We need a control box for our short ionizing bars, the ones that take static off film, panels and wafers. Machine builders put it in the cabinet, plug in the 24 to 36 V DC supply cable and the bar's cable, and set the pulse frequency to one of ten steps with a screwdriver, never by a stray finger. Four lamps on top show power, ion level, condition and alarm. Box and bar together draw up to 12 W, and a short in the bar's cable mustn't kill the box. Both cables end in 10-contact modular plugs (10P10C, IEC 60603-7 outline). A third socket of that kind is likely later. I want its opening in the case from day one, closed for now.

It goes on a 35 mm rail (IEC 60715 TH35-7.5) or on a flat panel with two M4 screws. Other gear stands hard against both ends, so keep it within 140 mm along the rail, 95 mm across it and 40 mm off the panel. It should push on by hand with under 50 N and come off with a flat screwdriver, and somebody will lever at that with 100 N. Some rails run vertically, and it mustn't creep down under its own weight, 150 g at most. People lean on the lid (100 N for a moment), shove plugs in (30 N) and tug cables (50 N). It's clean-room kit at 0 to 40 °C: no fan, nothing that sheds, wiped with a damp cloth.

We expect 5,000 a year and want to build it for about €40, board included. We do assembly and test ourselves. For the rest we can call on sheet-metal and machine shops, board houses, extruders, printing bureaux, plastics and rubber moulders, die casters, label printers and spring makers.

**Design reasoning**

**What the brief comes down to**

Sizes are in mm. x runs along the rail, y to the rear, and z up from the plane of the feet. The hard cases are:
- the 40 mm height over a rail that itself stands 7.5 off the panel
- a 50 N tug at plug height, which tries to tip the box off the rail
- 100 N on a lid with three openings at its front edge
- a vertical rail

**Fitting it under 40 mm**

1. **One board, lying flat.** A board on edge would get about 28 mm of height under the limit. Even 135 mm long, that is 3,800 mm². Lying flat in a 126 x 76 case, it has about 7,800 mm². The lamps and the switch can then face the lid.

2. **Sockets on the long front side.** Three would fit on an end, but neighbours stand there. The two jacks sit at x = -41.5 and 34, with their solder tails in front of the hollow for the rail. Their tails reach 1.4 below the board, and the floor over the rail is only 0.4 below it. That same gap puts every component on the board's top side.

3. **A moulded case.** Folded steel would need paint, insulation and a separate rail foot. At 5,000 a year and €40, two ABS V0 mouldings can include hooks, ears, screw posts and supports. Main walls are 2.2 and the floor 2, thinned to 1.6 over the rail.

**Holding the rail**

4. **Fixed hooks in front, a sliding latch behind.** The channel is 35.5 wide, for rails of 34.7 to 35.3. Four hooks reach 1.45 under the front flange, with a 1.1 gap for its 1 mm thickness. Their upper faces flare by 8° so that the case can be hooked on tilted.

5. **A steel spring, not moulded arms.** Plastic arms held bent for years relax. A 0.5 wire spring, 3 outside with 11 active coils, has a rate of 70,000 x 0.5⁴ / (8 x 2.5³ x 11) = 3.2 N/mm. The latch's face stands 0.9 into the channel, so the spring clamps the rail's edge with 6 to 8 N. Two edges at a friction of 0.2 hold 2 x 6 x 0.2 = 2.4 N along the rail. The box weighs about 1.1 N.

6. **Clipping on and prying off.** The latch's acetal nose reaches 1.4 under the flange. Its ramp, 40° to the push, starts at y = 17.8, outside the widest rail's edge at 17.55. That rail needs 2.1 of travel, at 3.9 x 3.2 = 12.5 N. The latch moves 2.6. Its tail stands 6 behind the case, with a slot for the screwdriver.

7. **When a cable is tugged.** The latch gives way until the channel's rear wall meets the rail, 0.2 to 0.8 later. The front hooks still overlap by at least 0.6. The plug's axis is about 11 above the flange, so the latch sees 50 x 11 / 33 = 17 N of lift.

**Bringing the dial and lamps up to the lid**

8. **A spindle instead of a deep hole.** The coded switch's face is 19.5 below the lid, too deep to find with a screwdriver beside live parts. A second board under the lid would need a cable and more assembly, against the €40. An acetal spindle drives the switch's slotted rotor. Its head lies 0.6 below the lid, clear of a finger that brushes past, and the switch's detent gives ten steps of 36°.

9. **One light guide for four lamps.** Four legs of smoked polycarbonate end 1.8 above the board. Two longer stands rest on the board and keep the legs off the lamps.

**Carrying a hand on the lid**

10. **Four finned pillars.** They stand on the board over pads of the base, three of them round the dial. Two end in dowels and bear only round the dowel's hole, on 5.8 mm², so 100 N on one alone gives 17 MPa. The spindle has 0.3 of end play, so that the lid can sink a little without jamming it.

11. **Screws that clamp the board.** The base's outer wall stops 0.2 short of the cover. Four 2.9 x 13 tapping screws therefore squeeze boss, board and post together, with 13 - 2 - 1.6 = 9.4 of screw in the post. Two dowels on the cover place the board to the dial, lamps and ports.

**The socket that comes later**

12. **Cut the third window now.** It lies at x = -19, in the same slide of the mould as the other two. A soft TPE plug closes it. The windows cross the seam, so the plug slides into the cover's open edge and the base shuts it in.

**Making 5,000 a year**

- **Base:** injection moulded, with no slides. Windows in the floor let the core form the hooks and the latch's guides.
- **Cover:** injection moulded, with one slide for all three ports. It has 3° of draft outside, and the roof is thinned by 0.6 round the screw posts against sink marks.
- **Latch, spindle, light guide, plug:** injection moulded. The latch parts at the underside of its wings, the spindle at its collar and the guide under its rim, in a polished mould. The plug needs two slides for its grooves.
- **Spring:** coiled from stainless wire with closed ends.
- **Overlay, port strip, two labels:** polyester film cut on steel-rule dies, in place of printing on the case.
- **Board:** two-layer FR4, with parts placed and reflowed. The jacks are soldered afterwards.
- **Bought:** two 10P10C jacks, the coded switch and four screws.

**Putting it together**

1. Solder the switch and jacks; load the program and test the board.
2. Lay the spring in the latch, put both into the base 4.6 forward of their place, and slide them back until the barbs snap in.
3. Lay the cover on its back. Drop in the light guide and the spindle, pointing to 0, and slide in the blanking plug.
4. Set the switch to 0 and lay the board on the dowels. If it does not lie flat, turn the spindle until the blade drops into its slot.
5. Put on the base and drive the four screws.
6. Turn the case over, apply the films and test with a bar.

**Check against the brief**

- **Space:** met. 126 along the rail; 85.1 across it with the latch pulled out and the blanking plug's face included; 33.1 off the panel on a rail.
- **Mass, 150 g:** met by estimate, about 110 g; weigh the first set.
- **Rail and M4 screws:** met. The channel takes rails of 34.7 to 35.3, and the ears have 4.5 holes.
- **Vertical rail:** to be tested. The sum gives 2.4 N against 1.5 N at 150 g, but a 34.7 rail moves the latch only 0.1 off its stop, which moulding tolerances can eat up. Measure the first parts; if they miss the rail, the latch's face must stand further in. Heavy hanging cables need their own clamp.
- **Push-on under 50 N:** to be tested. Friction of 0.2 to 0.3 gives roughly 20 to 40 N.
- **Screwdriver release:** met, at about 12 N on the widest rail before friction. The 100 N lever is to be tested; it shears the two wings that stop the latch at 100 / (2 x 4 x 1.3) = 10 MPa.
- **100 N on the lid:** to be tested. I estimate 18 MPa over a port, which suits a brief push but not a lasting load. On a rail, a hand at the front edge also lifts the latch with about 100 x 19 / 33 = 58 N; push there too.
- **Plugs, 30 and 50 N:** to be tested. By friction alone, the tug needs 50 / (2 x 0.2 x 4) = 31 N of clamp at each screw if they share evenly, and plastic relaxes. If the board slips, the dowels can't hold it, as their pillars, about 20 long, bend; after 0.25 its holes meet the screws. If the screw posts then give too much, ribs in front of the board must take the tug.
- **Ten steps, no stray fingers, four lamps:** met in layout, with the dial's head at least 0.3 below the lid. Try whether a fingertip pressed into the hole can turn it. The lamps aren't in the model yet, and must stay under 1.8 high. Check the rotor's slot, taken as 0.8 x 3.2 x 1, against the switch maker's sheet before the spindle's mould is cut.
- **24 to 36 V, 12 W, shorted bar cable:** to be tested. The board's circuit, which is not drawn here, must limit the bar's current to about 0.8 A, against 0.5 A in use. It must also switch off on a short, as 0.8 A held at 36 V can make 29 W of heat in the box.
- **Clean room, 0 to 40 °C:** met in layout, with no fan, paint or grease. About 1 W over 0.02 m² warms the case by some 5 K. Wiping is still to be tried, as the dial and sockets aren't sealed.
- **Third socket:** partly met. The window is there, but the front recess's roof lies 0.9 under the board at that place. A jack there needs its tails and pegs trimmed, and a revised board.
- **€40:** not costed; quotes for the board, bought parts and six moulds must settle it before release. One board without wires, films instead of paint, and a base mould without slides serve it.

Other weak spots: the pins that core the screw posts are 2.35 thick and up to 20.4 long. The cover's gate leaves a scar on the rear wall. The light guide fits between roof and board with no nominal play, so its first mouldings must be measured.

design.py (build123d, millimetres) builds the pieces and their assembly, and ends with product, the parts list, where each made piece names the folder of its shop programs. Its other words: bodies: what moves as one, the first standing still; joins: how the copies of a body hold; joints: a tree, each at 0 in the pose drawn; holds_by: the pair that keeps a setting, or hand, or load; flexible: thin and springy; stops: copies that meet at the end of a range; springs: their two ends; order: each copy with the way it comes from, and how far; show: about six seconds of the product at work; stands: false if it is held, hung or bolted down; mounted: what a wall, door or bench holds; yearly: how many are made in a year; spec: the ratings, loads, sizes and flows of such a product.

FILE: design.py
"""Controller module for an ionizing bar: a moulded case for rail or screw mounting, round one circuit board."""
from functools import cache
from math import radians, tan

from build123d import *


# Case
WIDTH, HEIGHT = 126, 28.5
DEPTH = 76
DRAFT, CORNER_R, EDGE_R = 3, 1, 0.8
WALL, FLOOR, INNER_R, ROOT_R = 2.2, 2, 0.8, 0.6
CORE_DRAFT, PIN_DRAFT, SHUT_DRAFT = 1, 0.5, 3  # hidden walls, posts, steel that shuts on steel
FIT, PLAY = 0.1, 0.2  # clearances: at bought parts, and between mouldings
NOTCH_W, NOTCH_D, NOTCH_R = 10, 12, 4
SEAM_Z, SEAM_GROOVE = 8.6, 0.6
LIP_T, LIP_H, LIP_PLAY = 1, 1.5, 0.15
GATE_X = 0  # the cover's rear wall keeps its full thickness at the gate
LEDGE_Z, LEDGE_DEEP = 25.8, 0.15  # the fine step along the top of the front
SHOULDER_Y, SHOULDER_SLOPE, SHOULDER_R = -20, 5, 60
PANEL_W, PANEL_D, PANEL_Y, PANEL_H, PANEL_EDGE_R = 102.5, 54, 8, 1.5, 0.5
FLANK_W, FLANK_DEEP = 1, 0.4  # groove along each side of the raised panel
FOOT_SIZE, FOOT_H, FOOT_INSET = 12, 0.5, 0.5
EAR_H, EAR_HOLE = 4.2, 4.5  # ISO 273 clearance for M4
EARS = [(58, -31.5), (-58, 31.5)]
TOP_Z, LIP_Z = HEIGHT + PANEL_H, SEAM_Z + LIP_H
FRONT = Plane(Pos(0, -DEPTH / 2) * Rot(90 - DRAFT, 0, 0))
LEFT = Plane(Pos(-WIDTH / 2, 0) * Rot(0, 0, -90) * Rot(90 - DRAFT, 0, 0))
SHOULDER = Plane(Pos(0, SHOULDER_Y, HEIGHT) * Rot(SHOULDER_SLOPE, 0, 0))

# Ports and blanking plug
JACK_XS, BLANK_X = (-41.5, 34), -19
BEZEL, BEZEL_R, BEZEL_Z, BEZEL_DEEP, BEZEL_SLOPE = 18.2, 3.5, 14.4, 0.8, 10
WINDOW_W, WINDOW_H, WINDOW_Z, WINDOW_TOP_R, WINDOW_SILL_R = 15, 13.8, 14.9, 2, 0.5
PLUG, PLUG_R, PLUG_T, PLUG_EDGE_R = 17.5, 3.2, 1.6, 0.7
PLUG_WALL, PLUG_TAB_W, PLUG_TAB_H, PLUG_PINCH = 1.1, 17, 8, 0.2
PORT_XS = (*JACK_XS, BLANK_X)
PLUG_GROOVE = WALL - BEZEL_DEEP - PLUG_PINCH

# Underside, for a top-hat rail IEC 60715 TH35-7.5
CHANNEL_Z, CHANNEL_ROOF = 4.4, 1.6
MOUTH_W, MOUTH_D, MOUTH_Z, THROAT_W = 43.6, 9, 3.5, 40  # the front recess
RIB_XS, RIB_W = (-4.9, 4.9), 4.2
RIB_CORE_W, RIB_CORE_L = 1.6, 8
RAIL_W, RAIL_T, RAIL_GRIP = 35, 1, 1.2
CHANNEL_W, HOOK_GAP, HOOK_FLARE = 35.5, 1.1, 8  # room for the largest rail, tilted as it is hooked on
HOOK_XS, HOOK_W = (-36, 36), 12
SHUT_OFF = 0.4  # by which a window overlaps the hook or lip under it
CHANNEL_Y = CHANNEL_W / 2
HOOK_Y, HOOK_Z = RAIL_W / 2 - RAIL_GRIP, CHANNEL_Z - HOOK_GAP
RIB_Y, STEP_Z = MOUTH_D - DEPTH / 2, CHANNEL_Z + CHANNEL_ROOF

# Rail latch
LATCH_W, LATCH_Z, LATCH_END_Y, LATCH_R, TRAVEL = 20, 1.2, 44, 3, 2.6
LATCH_PROUD = 0.9  # its face stands into the channel, so that the spring clamps the rail's edge
NOSE_L, NOSE_LEAD, NOSE_RAMP, NOSE_HEEL, NOSE_FOOT_Z = 1.4, 0.3, 40, 0.7, 0.1  # the ramp's angle is to the push
PRY_W, PRY_D, PRY_Y = 7, 2, 40.5  # slot for a screwdriver
WING_W, WING_T, WING_L, WING_PITCH = 2, 1.3, 4, 10.2
ENTRY = 4.6  # how far forward of its place the latch is laid in
TONGUE_XS, TONGUE_W, TONGUE_T, TONGUE_L, TONGUE_GAP = (-5.4, 5.4), 2.6, 1.7, 12, 1.1
BARB_Y, BARB_L, BARB_H, BARB_LAND = 22, 2.5, 1, 1
SPRING_D, SPRING_WIRE, SPRING_COILS, SPRING_FREE, SPRING_L, SPRING_Z = 3, 0.5, 11, 12.8, 11, 3.7
SEAT_L, TROUGH_D = 2, 3.4
LATCH_TOP, NOSE_Z = CHANNEL_Z - PLAY, CHANNEL_Z - RAIL_T - FIT
LATCH_Y, WING_Z = CHANNEL_Y - LATCH_PROUD, LATCH_TOP - WING_T
NOSE_Y = LATCH_Y - NOSE_L
WING_YS = [CHANNEL_Y + WING_L / 2 + k * WING_PITCH for k in range(2)]
SPRING_Y, POCKET_L = CHANNEL_Y + SEAT_L, SPRING_L + SEAT_L + ENTRY + PLAY

# Board and its fixing
BOARD_TOP, BOARD_T, BOARD_INSET = 8, 1.6, 4
SCREW_Y = 24
SCREWS = [(-54.5, -SCREW_Y), (46, -SCREW_Y), (54.5, SCREW_Y), (-44, SCREW_Y)]
SCREW_D, SCREW_L, SCREW_HEAD_D, SCREW_HEAD_H = 2.9, 13, 5.5, 2.4
SCREW_HOLE, PILOT_D, COUNTERBORE_D, BOSS_D, POST_D = 3.4, 2.35, 6.2, 8.4, 5.8
TIE_T, TIE_L, TIE_Z, TIE_ANGLES = 1.2, 10, 11, (180, -30, 0, 155)  # each post's rib to the nearest wall
WEB_W, PAD_D = 6, 5
RELIEF_D, RELIEF_DEEP = 8.2, 0.6  # the roof is thinner round each post, against sink marks
PILLARS = [(-7, 8), (44, 8), (-16, 18), (0, 22)]  # they carry the roof on the board, three of them round the dial
PILLAR_W, PILLAR_T, DOWEL_D, DOWEL_L, LEAD_IN = 5, 1, 2, 1.5, 0.4
DOWELS, DOWEL_HOLE = PILLARS[:2], DOWEL_D + PLAY
BOARD_Z = BOARD_TOP - BOARD_T
SCREW_Z = BOARD_Z - FLOOR

# Modular jack 10P10C, plug opening as IEC 60603-7
JACK_W, JACK_D, JACK_H, JACK_Y = 16, 17.7, 15.75, -34.4
SOCKET_W, SOCKET_H, SOCKET_Z = 11.9, 6.85, 4.2
SOCKET_STEPS = [(10.2, 3.6), (6.4, 2.9), (4.1, 0.8)]  # width and floor of the steps down to the latch slot
LEAD_W, LEAD_Z, BROW_Z = 13, 5.3, 11.5
SOCKET_D, LEAD_D, CATCH_D = 9.2, 1, 3  # stop and catch take a plug whose latch shoulders lie 5.9 behind its nose
CONTACTS, CONTACT_PITCH, CONTACT_D, CONTACT_Z = 10, 1.016, 0.45, 13.7
CONTACT_BEND_R, CONTACT_SLOPE, CONTACT_L, CONTACT_TIP_Z, COMB_D = 1.1, 22, 12.5, 6.6, 14
PEG_D, PEG_SPAN, PEG_Y, PIN_D, PIN_HOLE, PIN_L = 3.2, 11.43, 4.5, 0.45, 0.8, 3
PIN_PITCH, PIN_ROWS = 1.27, (10.85, 13.39)
PEGS = [(-PEG_SPAN / 2, PEG_Y), (PEG_SPAN / 2, PEG_Y)]
PINS = [((k - (CONTACTS - 1) / 2) * PIN_PITCH, PIN_ROWS[k % 2]) for k in range(CONTACTS)]

# Frequency dial
DIAL, DIAL_HOLE, SCALE_D = (-7, 16), 5.4, 6.6
STEPS, TICK_W, TICK_DEEP = 10, 0.5, 0.3
DIAL_SUNK, DIAL_HEAD_H, DIAL_SLOT_L, DIAL_SLOT_W, DIAL_SLOT_DEEP = 0.6, 2.6, 3, 1, 1.8
COLLAR_D, COLLAR_T, STEM_D, SLEEVE_D, END_PLAY = 7.6, 1.5, 3.2, 8, 0.3
SWITCH_W, SWITCH_D, SWITCH_H = 7.1, 7.3, 2.5  # Nidec Copal SH-7010A
ROTOR_D, ROTOR_H, ROTOR_SLOT_L, ROTOR_SLOT_W, ROTOR_SLOT_DEEP = 4.4, 1.8, 3.2, 0.8, 1  # its flush, slotted rotor, estimated
BLADE_TAPER = 6
SWITCH_TOP = BOARD_TOP + SWITCH_H
COLLAR_Z = TOP_Z - DIAL_SUNK - DIAL_HEAD_H

# Indicators
LENS, LENS_W, LENS_D = (26.5, 19.5), 34, 5
LENS_RIM, LENS_RIM_T, STAND_W, STAND_T = 1.2, 1.2, 6, 1.5
LAMPS, LAMP_PITCH, LEG_D, LEG_Z = 4, 8.5, 2.4, 9.8
LAMP_XS = [(k - (LAMPS - 1) / 2) * LAMP_PITCH for k in range(LAMPS)]

# Adhesive films
FILM, FILM_R = 0.2, 0.5  # the thickness, with the adhesive
OVERLAY, OVERLAY_W, OVERLAY_D = (0, 19.4), 98, 28.6
STRIP, STRIP_W, STRIP_D = (-1.5, -9.5), 101, 6  # on the shoulder
CAUTION, LABEL_W, LABEL_H, LABEL_R = (9.8, 17.1), 26.5, 15.6, 1.5  # on the front
SERIAL = (6, 17.1)  # on the left end
OVERLAY_Z = TOP_Z - FILM
LENS_Z = TOP_Z - WALL

UP = (Align.CENTER, Align.CENTER, Align.MIN)
DOWN = (Align.CENTER, Align.CENTER, Align.MAX)
FROM_EDGE = (Align.CENTER, Align.MIN)


def drafted(builder, amount, angle, mode=Mode.ADD):
    """Extrudes the builder's open sketches with draft: they narrow by angle a side."""
    solids = []
    while builder.pending_faces:
        face, plane = builder.pending_faces.pop(), builder.pending_face_planes.pop()
        prism = Solid.extrude(face, plane.z_dir * amount)
        sides = prism.faces().filter_by(plane, reverse=True)
        solids.append(prism.draft(sides, Plane(plane.origin, z_dir=plane.z_dir * amount), angle))
    add(solids, mode=mode)


def case_plan(inset, rounded=True):
    """The case's outline on the floor, with a notch at each ear, smaller all round by inset."""
    x, y = WIDTH / 2 - inset, DEPTH / 2 - inset
    with BuildSketch() as plan:
        Rectangle(2 * x, 2 * y)
        with Locations((x, -y), (-x, y)):
            Rectangle(2 * NOTCH_W, 2 * NOTCH_D, mode=Mode.SUBTRACT)
        if rounded:
            corners = plan.vertices().sort_by_distance((0, 0, 0))
            fillet(corners[:2], NOTCH_R + inset)
            fillet([plan.vertices().sort_by_distance(c)[0] for c in corners[2:]], INNER_R)
    return plan.sketch


@cache
def case_form(inset):
    """The drafted block of the case with its sloping shoulder, smaller all round by inset."""
    with BuildPart() as form:
        with BuildSketch():
            add(case_plan(inset, rounded=False))
        drafted(form, TOP_Z, DRAFT)
        corners = form.edges().filter_by(Plane.XY, reverse=True).sort_by_distance((0, 0, 0))
        fillet(corners[:2], NOTCH_R + inset)
        fillet([form.edges().sort_by_distance(c.center())[0] for c in corners[2:]], max(CORNER_R - inset, INNER_R))
        with BuildSketch(Plane.YZ) as side:
            top = HEIGHT - inset
            Polygon((-DEPTH, 0), (DEPTH, 0), (DEPTH, top), (SHOULDER_Y, top),
                    (-DEPTH, top - (DEPTH + SHOULDER_Y) * tan(radians(SHOULDER_SLOPE))), align=None)
            fillet(side.vertices().sort_by_distance((SHOULDER_Y, top, 0))[0], SHOULDER_R - inset)
        extrude(amount=WIDTH, both=True, mode=Mode.INTERSECT)
    return form.part


def case_layer(inset, low, high):
    """The part of the case's form between two heights."""
    return case_form(inset).split(Plane.XY.offset(low), Keep.TOP).split(Plane.XY.offset(high), Keep.BOTTOM)


def roof_edges(shape):
    """The rim of the top and its shoulder."""
    flat, blend, shoulder = (set(f.edges()) for f in shape.faces() if f.normal_at().Z > 0.9)
    return sorted(flat ^ blend ^ shoulder, key=lambda edge: -edge.length)


def lip_form(more):
    """The outside of the base's lip, which is broken at the ports and the cover's gate, larger all round by more."""
    with BuildPart() as lip:
        add(case_layer(WALL - LIP_T - more, EAR_H, LIP_Z + 2 * more))
        with Locations([(x, -DEPTH / 2) for x in PORT_XS] + [(GATE_X, DEPTH / 2)]):
            Box(BEZEL + 2 * (LIP_T - more), 4 * WALL, HEIGHT, align=UP, mode=Mode.SUBTRACT)
    return lip.part


def window_outline(less=0):
    with BuildSketch() as window:
        Rectangle(WINDOW_W - 2 * less, WINDOW_H - 2 * less)
        fillet(window.vertices().group_by(Axis.Y)[-1], WINDOW_TOP_R)
        fillet(window.vertices().group_by(Axis.Y)[0], WINDOW_SILL_R)
    return window.sketch


@cache
def ports():
    """The three recessed windows, which cross the seam."""
    with BuildPart() as cut:
        for x in PORT_XS:
            with BuildSketch(FRONT), Locations((x, BEZEL_Z)):
                RectangleRounded(BEZEL, BEZEL, BEZEL_R)
            drafted(cut, -BEZEL_DEEP, BEZEL_SLOPE)
            with BuildSketch(FRONT), Locations((x, WINDOW_Z)):
                add(window_outline())
            drafted(cut, -WALL - SHUT_OFF, CORE_DRAFT)
    return cut.part


@cache
def channels(more):
    """The hollows of the underside, larger all round by more: rail channel, the latch's way with its entry, front recess."""
    with BuildSketch() as ways:
        Rectangle(WIDTH + 2 * WALL, 2 * CHANNEL_Y)
        Rectangle(LATCH_W + 2 * PLAY, DEPTH / 2 + WALL, align=FROM_EDGE)
        with Locations((0, WING_YS[1] - ENTRY)):
            Rectangle(LATCH_W + 2 * (WING_W + PLAY), DEPTH / 2 if more else WING_L + 2 * PLAY)
    with BuildSketch() as recess, Locations((0, -DEPTH / 2 - WALL)):
        Rectangle(MOUTH_W, MOUTH_D + WALL, align=FROM_EDGE)
        Rectangle(THROAT_W, DEPTH / 2, align=FROM_EDGE)
    with BuildPart() as cut:
        for plan, height in ((ways, min(CHANNEL_Z + more, STEP_Z)), (recess, MOUTH_Z + more)):
            with BuildSketch(Plane.XY.offset(height)):
                add(plan.sketch)
                if more:
                    offset(amount=more, kind=Kind.INTERSECTION)
            drafted(cut, -height, -CORE_DRAFT)
    return cut.part


def spring_pocket():
    """The hollow over the latch that takes the upper part of its spring."""
    with BuildPart() as cut:
        with BuildSketch(Plane.XZ.offset(-SPRING_Y - SPRING_L)), Locations((0, SPRING_Z)):
            Circle(TROUGH_D / 2)
        extrude(amount=POCKET_L)
    return cut.part


@cache
def floor_windows():
    """Openings through which the mould forms the hooks and the latch's guides; the slots for its barbs; the ribs' hollows."""
    with BuildPart() as cut:
        with BuildSketch(Plane.XY.offset(HOOK_Z - SHUT_OFF)):
            for xs, width in ((HOOK_XS, HOOK_W), (RIB_XS, RIB_W)):
                with Locations([(x, -CHANNEL_Y - FIT) for x in xs]):
                    Rectangle(width + 2 * SHUT_OFF, CHANNEL_Y - HOOK_Y + SHUT_OFF, align=FROM_EDGE)
        drafted(cut, 2 * FLOOR, -SHUT_DRAFT)
        split(bisect_by=Plane(Pos(0, -CHANNEL_Y, HOOK_Z) * Rot(-HOOK_FLARE, 0, 0)))
        with BuildSketch(Plane.XY.offset(WING_Z - FIT)), Locations((0, CHANNEL_Y - SHUT_OFF)):
            with GridLocations(LATCH_W + WING_W, 0, 2, 1):
                Rectangle(WING_W + 2 * SHUT_OFF, SHUT_OFF + WING_PITCH + WING_L + TRAVEL, align=FROM_EDGE)
        with BuildSketch(Plane.XY.offset(CHANNEL_Z)), Locations([(x, BARB_Y) for x in TONGUE_XS]):
            Rectangle(TONGUE_W + 2 * SHUT_OFF, BARB_L + TRAVEL, align=FROM_EDGE)
        with BuildSketch(Plane.XY.offset(FOOT_H + FLOOR)), Locations([(x, (RIB_Y - CHANNEL_Y) / 2) for x in RIB_XS]):
            SlotOverall(RIB_CORE_L, RIB_CORE_W, rotation=90)
        drafted(cut, 2 * FLOOR, -SHUT_DRAFT)
    return cut.part


@cache
def counterbores():
    with BuildPart() as cut:
        with BuildSketch(), Locations(SCREWS):
            Circle(COUNTERBORE_D / 2)
        drafted(cut, SCREW_Z, CORE_DRAFT)
    return cut.part


def make_base():
    with BuildPart() as base:
        # Ears, then the wall with its shadow groove and lip
        with BuildSketch():
            Rectangle(WIDTH, DEPTH)
        drafted(base, EAR_H, DRAFT)
        fillet(base.edges().filter_by(Plane.XY, reverse=True), CORNER_R)
        split(bisect_by=Plane.XY.offset(FOOT_H))
        add(case_layer(0, EAR_H, SEAM_Z - SEAM_GROOVE))
        add(case_layer(SEAM_GROOVE, EAR_H, SEAM_Z - PLAY))  # short of the cover, so that the screws clamp the board
        add(lip_form(0))
        with BuildSketch(Plane.XY.offset(FOOT_H)):
            with GridLocations(WIDTH - FOOT_SIZE - 2 * FOOT_INSET, DEPTH - FOOT_SIZE - 2 * FOOT_INSET, 2, 2):
                RectangleRounded(FOOT_SIZE, FOOT_SIZE, INNER_R)
        extrude(amount=-FOOT_H)
        # Inside: the floor steps over the channels, and carries the bosses, each webbed to the step, and the pads under the board
        with BuildPart(mode=Mode.SUBTRACT) as room:
            with BuildSketch(Plane.XY.offset(LIP_Z)):
                add(case_plan(WALL + LIP_Z * tan(radians(DRAFT))))
            drafted(room, FOOT_H + FLOOR - LIP_Z, CORE_DRAFT)
            fillet(room.edges().group_by(Axis.Z)[0], ROOT_R)
            add(channels(FLOOR), mode=Mode.SUBTRACT)
            with BuildSketch(), Locations([(x, y / 2) for x, y in SCREWS]):
                Rectangle(WEB_W, SCREW_Y)
            drafted(room, STEP_Z, CORE_DRAFT, Mode.SUBTRACT)
            with BuildSketch():
                with Locations(SCREWS):
                    Circle(BOSS_D / 2)
                with Locations(DIAL, *PILLARS):
                    Circle(PAD_D / 2)
                with Locations((0, SPRING_Y + SPRING_L - POCKET_L / 2)):
                    SlotCenterToCenter(POCKET_L, TROUGH_D, rotation=90)
            drafted(room, BOARD_Z, CORE_DRAFT, Mode.SUBTRACT)
        add([channels(0), spring_pocket(), counterbores(), ports()], mode=Mode.SUBTRACT)
        with Locations(SCREWS):
            Hole(SCREW_HOLE / 2)
        with BuildSketch(), Locations(EARS):
            Circle(EAR_HOLE / 2)
        drafted(base, EAR_H, -CORE_DRAFT, Mode.SUBTRACT)
        # Fixed rail hooks: two wide ones, and the ends of the two cored ribs in the front recess
        with BuildSketch(Plane.XY.offset(FOOT_H)):
            with Locations([(x, RIB_Y) for x in RIB_XS]):
                Rectangle(RIB_W, -HOOK_Y - RIB_Y, align=FROM_EDGE)
            with Locations([(x, -CHANNEL_Y) for x in HOOK_XS]):
                Rectangle(HOOK_W, 2 * (CHANNEL_Y - HOOK_Y))
        drafted(base, CHANNEL_Z - FOOT_H, -CORE_DRAFT)
        add(floor_windows(), mode=Mode.SUBTRACT)
        # The spring's fixed seat, which reaches down into the latch
        with BuildSketch(Plane.XZ.offset(-SPRING_Y - SPRING_L)):
            SlotCenterPoint((0, (CHANNEL_Z + SPRING_Z) / 2), (0, SPRING_Z), SPRING_D)
        extrude(amount=-SEAT_L)
    return base.part


@cache
def top_openings():
    """The light guide's window, and the dial's hole with its ticks."""
    with BuildPart() as cut:
        with BuildSketch(Plane.XY.offset(LENS_Z)), Locations(LENS):
            RectangleRounded(LENS_W + PLAY, LENS_D + PLAY, FILM_R)
        with BuildSketch(Plane.XY.offset(COLLAR_Z + END_PLAY)), Locations(DIAL):
            Circle(DIAL_HOLE / 2)
        with BuildSketch(Plane.XY.offset(OVERLAY_Z - TICK_DEEP)), Locations(DIAL), PolarLocations(DIAL_HOLE / 2, STEPS, 90):
            Rectangle(SCALE_D - DIAL_HOLE, TICK_W)
        drafted(cut, TOP_Z - COLLAR_Z, -CORE_DRAFT)
    return cut.part


@cache
def cover_room():
    """The inside of the cover, with the rebate for the lip, the hollow of the raised panel and the reliefs round the posts."""
    with BuildPart() as room:
        add(case_form(WALL))
        fillet(roof_edges(room.part), ROOT_R)
        add(lip_form(LIP_PLAY))
        with BuildSketch(Plane.XY.offset(HEIGHT - WALL)), Locations((0, PANEL_Y)):
            RectangleRounded(PANEL_W - 2 * WALL, PANEL_D - 2 * WALL, CORNER_R)
        drafted(room, PANEL_H, DRAFT)
        fillet(room.edges().group_by(Axis.Z)[-1], ROOT_R)
        with BuildPart():
            with BuildSketch(Plane.XY.offset(TOP_Z)), Locations(SCREWS):
                Circle(RELIEF_D / 2)
            extrude(amount=-3 * WALL)
            add(Pos(0, 0, RELIEF_DEEP) * room.part, mode=Mode.INTERSECT)
    return room.part


def make_cover():
    with BuildPart() as cover:
        add(case_form(0))
        fillet(roof_edges(cover.part), EDGE_R)
        with BuildSketch(FRONT), Locations((0, LEDGE_Z)):
            Rectangle(WIDTH, HEIGHT - LEDGE_Z, align=FROM_EDGE)
        extrude(amount=LEDGE_DEEP, both=True, mode=Mode.SUBTRACT)
        # Raised panel, with a groove along each flank
        with BuildSketch(Plane.XY.offset(HEIGHT - FLANK_DEEP)), Locations((0, PANEL_Y)):
            Rectangle(PANEL_W + 2 * FLANK_W, PANEL_D - 2 * FIT)
        extrude(amount=FLANK_DEEP, mode=Mode.SUBTRACT)
        with BuildSketch(Plane.XY.offset(HEIGHT - FLANK_DEEP)), Locations((0, PANEL_Y)):
            RectangleRounded(PANEL_W, PANEL_D, EDGE_R)
        drafted(cover, PANEL_H + FLANK_DEEP, DRAFT)
        fillet(cover.edges().group_by(Axis.Z)[-1], PANEL_EDGE_R)
        # Recesses for the films
        for plane, at, width, depth in ((Plane.XY.offset(TOP_Z), OVERLAY, OVERLAY_W, OVERLAY_D), (SHOULDER, STRIP, STRIP_W, STRIP_D)):
            with BuildSketch(plane), Locations(at):
                RectangleRounded(width + 2 * PLAY, depth + 2 * PLAY, FILM_R)
            drafted(cover, -FILM, BEZEL_SLOPE, Mode.SUBTRACT)
        # Inside: screw posts tied to the ends, the dial's sleeve and four finned pillars
        with BuildPart(mode=Mode.SUBTRACT) as room:
            Box(WIDTH, DEPTH, SEAM_Z, align=UP)
            add(cover_room())
            with BuildSketch(Plane.XY.offset(TIE_Z)), Locations([Location(at, angle) for at, angle in zip(SCREWS, TIE_ANGLES)]):
                with Locations(((TIE_L + PILOT_D + TIE_T) / 2, 0)):
                    Rectangle(TIE_L, TIE_T)
            with BuildSketch(Plane.XY.offset(BOARD_TOP)), Locations(SCREWS):
                Circle(POST_D / 2)
                Circle(PILOT_D / 2, mode=Mode.SUBTRACT)
            with BuildSketch(Plane.XY.offset(COLLAR_Z + END_PLAY)), Locations(DIAL):
                Circle(SLEEVE_D / 2)
            with BuildSketch(Plane.XY.offset(BOARD_TOP)), Locations(PILLARS):
                Rectangle(PILLAR_W, PILLAR_T)
                Rectangle(PILLAR_T, PILLAR_W)
                Circle(DOWEL_D / 2)
            drafted(room, HEIGHT, -PIN_DRAFT, Mode.SUBTRACT)
        # Two pillars end in dowels, which locate the board to the dial, the lamps and the ports
        with BuildSketch(Plane.XY.offset(BOARD_TOP)), Locations(DOWELS):
            Circle(DOWEL_D / 2)
        drafted(cover, -DOWEL_L, PIN_DRAFT)
        chamfer(cover.edges().group_by(Axis.Z)[0], LEAD_IN)
        add([ports(), top_openings()], mode=Mode.SUBTRACT)
    return cover.part


def make_blanking_plug():
    """Face up, with the back of its plate at z = 0; the soft plate and two tabs pinch the case's wall."""
    with BuildPart() as plug:
        with BuildSketch():
            RectangleRounded(PLUG, PLUG, PLUG_R)
        drafted(plug, PLUG_T, DRAFT)
        fillet(plug.edges().group_by(Axis.Z)[-1], PLUG_EDGE_R)
        with BuildSketch(), Locations((0, WINDOW_Z - BEZEL_Z)):
            add(window_outline(PLAY))
        drafted(plug, -PLUG_GROOVE - PLUG_WALL, CORE_DRAFT)
        with Locations((0, 0, -PLUG_GROOVE)):
            Box(PLUG_TAB_W, PLUG_TAB_H, PLUG_WALL, align=DOWN)
        with BuildSketch(), Locations((0, WINDOW_Z - BEZEL_Z)):
            add(window_outline(PLAY + PLUG_WALL))
        drafted(plug, -PLUG_GROOVE - PLUG_WALL, -CORE_DRAFT, Mode.SUBTRACT)
        fillet(plug.faces().sort_by_distance((0, 0, 0))[0].edges(), ROOT_R / 2)
    return plug.part


def latch_plan():
    """The latch's outline, with the pry slot and a window for each tongue."""
    with BuildSketch() as plan:
        with Locations((0, NOSE_Y)):
            Rectangle(LATCH_W, LATCH_END_Y - NOSE_Y, align=FROM_EDGE)
        fillet(plan.vertices().group_by(Axis.Y)[-1], LATCH_R)
        with Locations((0, PRY_Y)):
            RectangleRounded(PRY_W, PRY_D, INNER_R, mode=Mode.SUBTRACT)
        with Locations([(x, BARB_Y - TONGUE_GAP) for x in TONGUE_XS]):
            RectangleRounded(TONGUE_W + 2 * TONGUE_GAP, TONGUE_L + TONGUE_GAP, ROOT_R, align=FROM_EDGE, mode=Mode.SUBTRACT)
    return plan.sketch


def make_rail_latch():
    """Its origin lies on the floor, under the middle of the rail."""
    foot_y = NOSE_Y + (WING_Z - NOSE_FOOT_Z) * tan(radians(NOSE_RAMP))
    with BuildPart() as latch:
        # Drafted both ways from the underside of its wings
        with BuildSketch(Plane.XY.offset(WING_Z)):
            add(latch_plan())
        drafted(latch, -WING_Z, CORE_DRAFT)
        with BuildSketch(Plane.XY.offset(WING_Z)):
            add(latch_plan())
            with Locations([(0, y) for y in WING_YS]), GridLocations(LATCH_W + WING_W, 0, 2, 1):
                Rectangle(WING_W, WING_L)
        drafted(latch, WING_T, CORE_DRAFT)
        for height in (WING_T, WING_T - TONGUE_T):
            with BuildSketch(Plane.XY.offset(WING_Z)), Locations([(x, BARB_Y) for x in TONGUE_XS]):
                Rectangle(TONGUE_W, TONGUE_L + TONGUE_GAP, align=FROM_EDGE)
            drafted(latch, height, CORE_DRAFT)
        # Nose: the rail's flange drives it back by the ramp, and the small chamfer leads it in under the flange
        with BuildSketch(Plane.YZ):
            Polygon((NOSE_Y, WING_Z), (foot_y, NOSE_FOOT_Z), (foot_y + NOSE_HEEL, NOSE_FOOT_Z), (foot_y + 2 * NOSE_HEEL, LATCH_Z),
                    (LATCH_END_Y, LATCH_Z), (LATCH_END_Y, LATCH_TOP), (LATCH_Y, LATCH_TOP), (LATCH_Y, NOSE_Z),
                    (NOSE_Y + NOSE_LEAD, NOSE_Z), (NOSE_Y, NOSE_Z - NOSE_LEAD), align=None)
        extrude(amount=LATCH_W, both=True, mode=Mode.INTERSECT)
        # Barbs keep the latch in the base; their tongues point forward, so that load bends them deeper into their slots
        with BuildSketch(*[Plane.YZ.offset(x) for x in TONGUE_XS]), Locations((BARB_Y, LATCH_TOP)):
            Polygon((0, -WING_T), (BARB_L, -WING_T), (BARB_L, 0), (BARB_LAND, BARB_H), (0, BARB_H), align=None)
        extrude(amount=TONGUE_W / 2 - FIT, both=True)
        # The spring's trough and its moving seat
        with BuildSketch(Plane.XZ.offset(-SPRING_Y)):
            SlotCenterPoint((0, CHANNEL_Z), (0, SPRING_Z), TROUGH_D)
        extrude(amount=-POCKET_L, mode=Mode.SUBTRACT)
        with BuildSketch(Plane.XZ.offset(-SPRING_Y)), Locations((0, SPRING_Z)):
            Circle(SPRING_D / 2)
        extrude(amount=SEAT_L)
    return latch.part


def make_latch_spring():
    with BuildPart() as spring:
        Cylinder(SPRING_D / 2, SPRING_L, align=UP)
        Hole(SPRING_D / 2 - SPRING_WIRE)
    return spring.part


def make_main_board():
    with BuildPart() as board:
        with BuildSketch():
            add(case_plan(BOARD_INSET))
        extrude(amount=BOARD_T)
        with Locations(SCREWS):
            Hole(SCREW_HOLE / 2)
        with Locations(DOWELS):
            Hole(DOWEL_HOLE / 2)
        with Locations([(x, JACK_Y) for x in JACK_XS]):
            with Locations(PEGS):
                Hole(PEG_D / 2)
            with Locations(PINS):
                Hole(PIN_HOLE / 2)
    return board.part


def make_jack():
    """It stands on z = 0 with its mouth at y = 0: contacts up, latch slot down."""
    with BuildPart() as jack:
        Box(JACK_W, JACK_D, JACK_H, align=(Align.CENTER, Align.MIN, Align.MIN))
        with BuildSketch(Plane.XZ), Locations((0, SOCKET_Z)):
            Rectangle(SOCKET_W, SOCKET_H, align=FROM_EDGE)
        extrude(amount=-SOCKET_D, mode=Mode.SUBTRACT)
        # Lead-in, and the set-back brow above it
        with BuildSketch(Plane.XZ):
            for width, floor in ((LEAD_W, LEAD_Z), (JACK_W, BROW_Z)):
                with Locations((0, floor)):
                    Rectangle(width, JACK_H, align=FROM_EDGE)
        extrude(amount=-LEAD_D, mode=Mode.SUBTRACT)
        # Steps down to the latch slot, and the room behind its two shoulders
        with BuildSketch(Plane.XZ):
            for width, floor in SOCKET_STEPS:
                with Locations((0, floor)):
                    Rectangle(width, SOCKET_H, align=FROM_EDGE)
        extrude(amount=-CATCH_D, mode=Mode.SUBTRACT)
        with BuildSketch(Plane.XZ.offset(-CATCH_D)), Locations((0, SOCKET_STEPS[2][1])):
            Rectangle(SOCKET_STEPS[1][0], SOCKET_H, align=FROM_EDGE)
        extrude(amount=CATCH_D - SOCKET_D, mode=Mode.SUBTRACT)
        # Comb for the contacts
        with BuildSketch(Plane.XZ), Locations((0, (CONTACT_Z + CONTACT_TIP_Z) / 2)), GridLocations(CONTACT_PITCH, 0, CONTACTS, 1):
            Rectangle(CONTACT_D + FIT, CONTACT_Z - CONTACT_TIP_Z + CONTACT_D + FIT)
        extrude(amount=-COMB_D, mode=Mode.SUBTRACT)
        with Locations(PEGS):
            Cylinder((PEG_D - FIT) / 2, PIN_L, align=DOWN)
        with Locations(PINS):
            Cylinder(PIN_D / 2, PIN_L, align=DOWN)
    return jack.part


def make_jack_contact():
    """A gilt spring wire: forward through the jack's roof, round a bend, and down into the plug's way."""
    bend_y = LEAD_D + CONTACT_BEND_R
    with BuildPart() as contact:
        with BuildLine(Plane.YZ):
            Line((COMB_D, CONTACT_Z), (bend_y, CONTACT_Z))
            bend = CenterArc((bend_y, CONTACT_Z - CONTACT_BEND_R), CONTACT_BEND_R, 90, 180 - CONTACT_SLOPE)
            PolarLine(bend @ 1, CONTACT_L, -CONTACT_SLOPE)
        with BuildSketch(Plane.XZ.offset(-COMB_D)), Locations((0, CONTACT_Z)):
            Circle(CONTACT_D / 2)
        sweep()
    return contact.part


def make_switch():
    with BuildPart() as switch:
        Box(SWITCH_W, SWITCH_D, SWITCH_H, align=UP)
        with Locations((0, 0, SWITCH_H)):
            Hole((ROTOR_D + FIT) / 2, ROTOR_H)
    return switch.part


def make_switch_rotor():
    with BuildPart() as rotor:
        Cylinder(ROTOR_D / 2, ROTOR_H, align=DOWN)
        Box(ROTOR_SLOT_W, ROTOR_SLOT_L, ROTOR_SLOT_DEEP, align=DOWN, mode=Mode.SUBTRACT)
    return rotor.part


def make_dial_spindle():
    """The top of its collar is z = 0."""
    stem_l = COLLAR_Z - SWITCH_TOP
    with BuildPart() as spindle:
        Cylinder(COLLAR_D / 2, COLLAR_T, align=DOWN)
        with BuildSketch():
            Circle((DIAL_HOLE - PLAY) / 2)
        drafted(spindle, DIAL_HEAD_H, CORE_DRAFT)
        chamfer(spindle.edges().group_by(Axis.Z)[-1], LEAD_IN)
        # The screwdriver slot runs out at one end, as a pointer
        with BuildSketch(Plane.XY.offset(DIAL_HEAD_H)), Locations((0, -DIAL_SLOT_L / 2)):
            Rectangle(DIAL_SLOT_W, DIAL_HOLE, align=FROM_EDGE)
        drafted(spindle, -DIAL_SLOT_DEEP, CORE_DRAFT, Mode.SUBTRACT)
        with BuildSketch(Plane.XY.offset(-stem_l)):
            Circle(STEM_D / 2)
        drafted(spindle, stem_l, -PIN_DRAFT)
        # A tapered blade drives the screwdriver slot of the SH-7010A's rotor
        with BuildSketch(Plane.XY.offset(-stem_l)):
            Rectangle(ROTOR_SLOT_W - FIT, ROTOR_SLOT_L - PLAY)
        drafted(spindle, FIT - ROTOR_SLOT_DEEP, BLADE_TAPER)
    return spindle.part


def make_light_guide():
    """Its rim lies under the cover's roof, at z = 0. Two stands rest on the board, and keep each leg just above its lamp."""
    with BuildPart() as guide:
        with BuildSketch():
            RectangleRounded(LENS_W, LENS_D, FILM_R)
        drafted(guide, OVERLAY_Z - LENS_Z, CORE_DRAFT)
        underside = Plane.XY.offset(-LENS_RIM_T)
        with BuildSketch(underside):
            RectangleRounded(LENS_W + 2 * LENS_RIM, LENS_D + 2 * LENS_RIM, CORNER_R)
        drafted(guide, LENS_RIM_T, CORE_DRAFT)
        with BuildSketch(underside), GridLocations(LAMP_PITCH, 0, LAMPS, 1):
            Circle(LEG_D / 2)
        drafted(guide, LEG_Z + LENS_RIM_T - LENS_Z, PIN_DRAFT)
        with BuildSketch(underside), GridLocations(LENS_W, 0, 2, 1):
            Rectangle(STAND_T, STAND_W)
        drafted(guide, BOARD_TOP + LENS_RIM_T - LENS_Z, PIN_DRAFT)
    return guide.part


def make_overlay():
    with BuildPart() as overlay:
        with BuildSketch():
            RectangleRounded(OVERLAY_W, OVERLAY_D, FILM_R)
            with Locations(Vector(DIAL) - OVERLAY):
                Circle(SCALE_D / 2, mode=Mode.SUBTRACT)
            with Locations(Vector(LENS) - OVERLAY):
                RectangleRounded(LENS_W, LENS_D, FILM_R, mode=Mode.SUBTRACT)
        extrude(amount=FILM)
    return overlay.part


def make_port_strip():
    with BuildPart() as strip:
        with BuildSketch():
            RectangleRounded(STRIP_W, STRIP_D, FILM_R)
        extrude(amount=FILM)
    return strip.part


def make_label():
    with BuildPart() as label:
        with BuildSketch():
            RectangleRounded(LABEL_W, LABEL_H, LABEL_R)
        extrude(amount=FILM)
    return label.part


def make_screw():
    """Pan-head tapping screw; the face under its head is z = 0."""
    with BuildPart() as screw:
        Cylinder(SCREW_HEAD_D / 2, SCREW_HEAD_H, align=UP)
        fillet(screw.edges().group_by(Axis.Z)[-1], SCREW_HEAD_H / 2)
        Cylinder(SCREW_D / 2, SCREW_L, align=DOWN)
        chamfer(screw.edges().group_by(Axis.Z)[0], SCREW_D / 3)
        with Locations((0, 0, SCREW_HEAD_H)), PolarLocations(0, 2, angular_range=180):
            Box(SCREW_D, SCREW_D / 4, SCREW_HEAD_H / 2, align=DOWN, mode=Mode.SUBTRACT)
    return screw.part


if __name__ == "__main__":
    jack, contact, label, screw = make_jack(), make_jack_contact(), make_label(), make_screw()
    assembly = Compound(children=[
        Location() * make_base(),  # Base-1
        Location() * make_cover(),  # Cover-1
        Location() * make_rail_latch(),  # Rail latch-1
        Location((0, SPRING_Y, SPRING_Z), (-90, 0, 0)) * make_latch_spring(),  # Latch spring-1
        FRONT.location * Location((BLANK_X, BEZEL_Z, -BEZEL_DEEP)) * make_blanking_plug(),  # Blanking plug-1
        Location((0, 0, BOARD_Z)) * make_main_board(),  # Main board-1
        *[Location((x, JACK_Y, BOARD_TOP)) * jack for x in JACK_XS],  # Jack
        *[Location((x, JACK_Y, BOARD_TOP)) * place * contact for x in JACK_XS for place in GridLocations(CONTACT_PITCH, 0, CONTACTS, 1)],  # Jack contact
        Location((*DIAL, BOARD_TOP)) * make_switch(),  # Switch-1
        Location((*DIAL, SWITCH_TOP)) * make_switch_rotor(),  # Switch rotor-1
        Location((*DIAL, COLLAR_Z)) * make_dial_spindle(),  # Dial spindle-1
        Location((*LENS, LENS_Z)) * make_light_guide(),  # Light guide-1
        Location((*OVERLAY, OVERLAY_Z)) * make_overlay(),  # Overlay-1
        SHOULDER.location * Location((*STRIP, -FILM)) * make_port_strip(),  # Port strip-1
        FRONT.location * Location(CAUTION) * label,  # Label-1
        LEFT.location * Location(SERIAL) * label,  # Label-2
        *[Location((x, y, SCREW_Z), (180, 0, 0)) * screw for x, y in SCREWS],  # Screw
    ])

JACK = "modular jack 10P10C, right angle, 1.5 A"
SWITCH = "rotary coded switch Nidec Copal SH-7010A, 10 positions with detent, slotted rotor, 100 mA"
JACK_COPIES = [[f"Jack-{j + 1}", *(f"Jack contact-{j * CONTACTS + k + 1}" for k in range(CONTACTS))] for j in range(len(JACK_XS))]

product = {
    "name": "Ionizer bar controller module",
    "yearly": 5000,
    "pieces": {
        "Base": {"folder": "base", "material": "ABS V0", "finish": "#d9d3bb plastic"},
        "Cover": {"folder": "cover", "material": "ABS V0", "finish": "#d9d3bb plastic"},
        "Rail latch": {"folder": "rail_latch", "material": "acetal (POM)", "finish": "black plastic"},
        "Latch spring": {"folder": "latch_spring", "material": "stainless steel 304", "finish": "stainless steel"},  # spring-hard wire, 1.4310
        "Blanking plug": {"folder": "blanking_plug", "material": "TPE", "finish": "#bdb8a8 plastic", "flexible": True},
        "Main board": {"folder": "main_board", "material": "FR4", "finish": "green plastic"},  # green solder mask
        "Dial spindle": {"folder": "dial_spindle", "material": "acetal (POM)", "finish": "black plastic"},
        "Light guide": {"folder": "light_guide", "material": "PC", "finish": "#55535e clear"},
        "Overlay": {"folder": "overlay", "material": "polyester film", "finish": "#c4c4c8 plastic"},
        "Port strip": {"folder": "port_strip", "material": "polyester film", "finish": "#e6e6e4 plastic"},
        "Label": {"folder": "label", "material": "polyester film", "finish": "#c9c9cb plastic"},
        "Jack": {"bought": JACK, "material": "PBT-GF30 V0", "finish": "black plastic", "grams": 4},
        "Jack contact": {"bought": JACK, "material": "phosphor bronze", "finish": "gold", "grams": 0.04},
        "Switch": {"bought": SWITCH, "material": "PPS-GF40", "finish": "black plastic", "grams": 0.2},
        "Switch rotor": {"bought": SWITCH, "material": "PA6", "finish": "white plastic", "grams": 0.05},
        "Screw": {"bought": f"TAPPING {SCREW_D}x{SCREW_L}"},
    },
    "bodies": {"case": ["Base-1"], "latch": ["Rail latch-1"], "dial": ["Dial spindle-1", "Switch rotor-1"]},  # keyed by a blade, with some backlash
    "joins": [
        ["Jack-1", "Main board-1", "solder"], ["Jack-2", "Main board-1", "solder"], ["Switch-1", "Main board-1", "solder"],
        ["Rail latch-1", "Base-1", "snap"],  # it snaps in for good, and then slides
        ["Overlay-1", "Cover-1", "glue"], ["Port strip-1", "Cover-1", "glue"],
        ["Label-1", "Cover-1", "glue"], ["Label-2", "Cover-1", "glue"],
    ],
    "joints": [
        {"name": "release", "type": "slide", "on": "case", "moves": "latch", "at": [0, SPRING_Y, SPRING_Z], "axis": [0, 1, 0], "range": [0, TRAVEL]},
        {"name": "frequency", "type": "hinge", "on": "case", "moves": "dial", "at": [*DIAL, SWITCH_TOP], "axis": [0, 0, 1], "holds_by": ["Switch-1", "Switch rotor-1"]},
    ],
    "stops": [{"joint": "release", "at": at, "between": ["Rail latch-1", "Base-1"]} for at in (0, TRAVEL)],
    "springs": [{"copy": "Latch spring-1", "from": ["latch", [0, SPRING_Y, SPRING_Z]], "to": ["case", [0, SPRING_Y + SPRING_L, SPRING_Z]]}],
    "order": [
        {"group": "board", "steps": [
            {"put": ["Main board-1"]},
            {"put": ["Switch-1", "Switch rotor-1"], "from": [0, 0, 1], "travel": 10},
            *({"put": copies, "from": [0, 0, 1], "travel": 10} for copies in JACK_COPIES)]},
        {"group": "latch", "steps": [
            {"put": ["Rail latch-1"]},
            {"put": ["Latch spring-1"], "from": [0, 0, 1], "travel": 10}]},
        {"group": "foot", "steps": [
            {"put": ["Base-1"]},
            {"put": ["@latch"], "path": [[0, -ENTRY, 0], [0, 0, -10]]}]},
        # The cover lies on its back, so that weight seats each piece; spindle and switch both point to 0
        {"put": ["Cover-1"]},
        {"put": ["Light guide-1", "Dial spindle-1"], "from": [0, 0, -1], "travel": 30},
        {"put": ["Blanking plug-1"], "from": list(-FRONT.y_dir), "travel": 25},
        {"put": ["@board"], "from": [0, 0, -1], "travel": 35},
        {"put": ["@foot"], "from": [0, 0, -1], "travel": 45},
        {"put": [f"Screw-{k + 1}" for k in range(len(SCREWS))], "from": [0, 0, -1], "travel": 55},
        {"put": ["Overlay-1", "Port strip-1"], "from": [0, 0, 1], "travel": 10},
        {"put": ["Label-1"], "from": [0, -1, 0], "travel": 10},
        {"put": ["Label-2"], "from": [-1, 0, 0], "travel": 10},
    ],
    "show": [
        {"move": {"release": TRAVEL}, "seconds": 1}, {"move": {"release": 0}, "seconds": 0.5},
        {"light": True, "seconds": 1}, {"move": {"frequency": 216}, "seconds": 2.5}, {"light": True, "seconds": 1},
    ],
    "stands": False, "mounted": ["Base-1"],  # clipped on a rail, or screwed down by its ears
    "spec": {
        "size": [WIDTH, None, TOP_Z], "grams": 110, "ip": 20, "range_c": [0, 40],
        "volts": 24, "watts": 12,  # it runs on 24 to 36 V, and passes all but about 1 W on to the bar
        # The rail is held by base and latch together
        "mates": [["Base-1", "DIN foot", [0, 0, CHANNEL_Z], [0, 0, 1]], ["Jack-1", "10P10C jack"], ["Jack-2", "10P10C jack"]],
        "loads": [{"on": "Jack-1", "newtons": 30, "way": [0, 1, 0]}, {"on": "Jack-2", "newtons": 50, "way": [0, -1, 0]},
                  {"on": "Cover-1", "newtons": 100, "way": [0, 0, -1]}, {"joint": "release", "newtons": 100}],  # brief forces of a hand, not lasting loads
    },
}
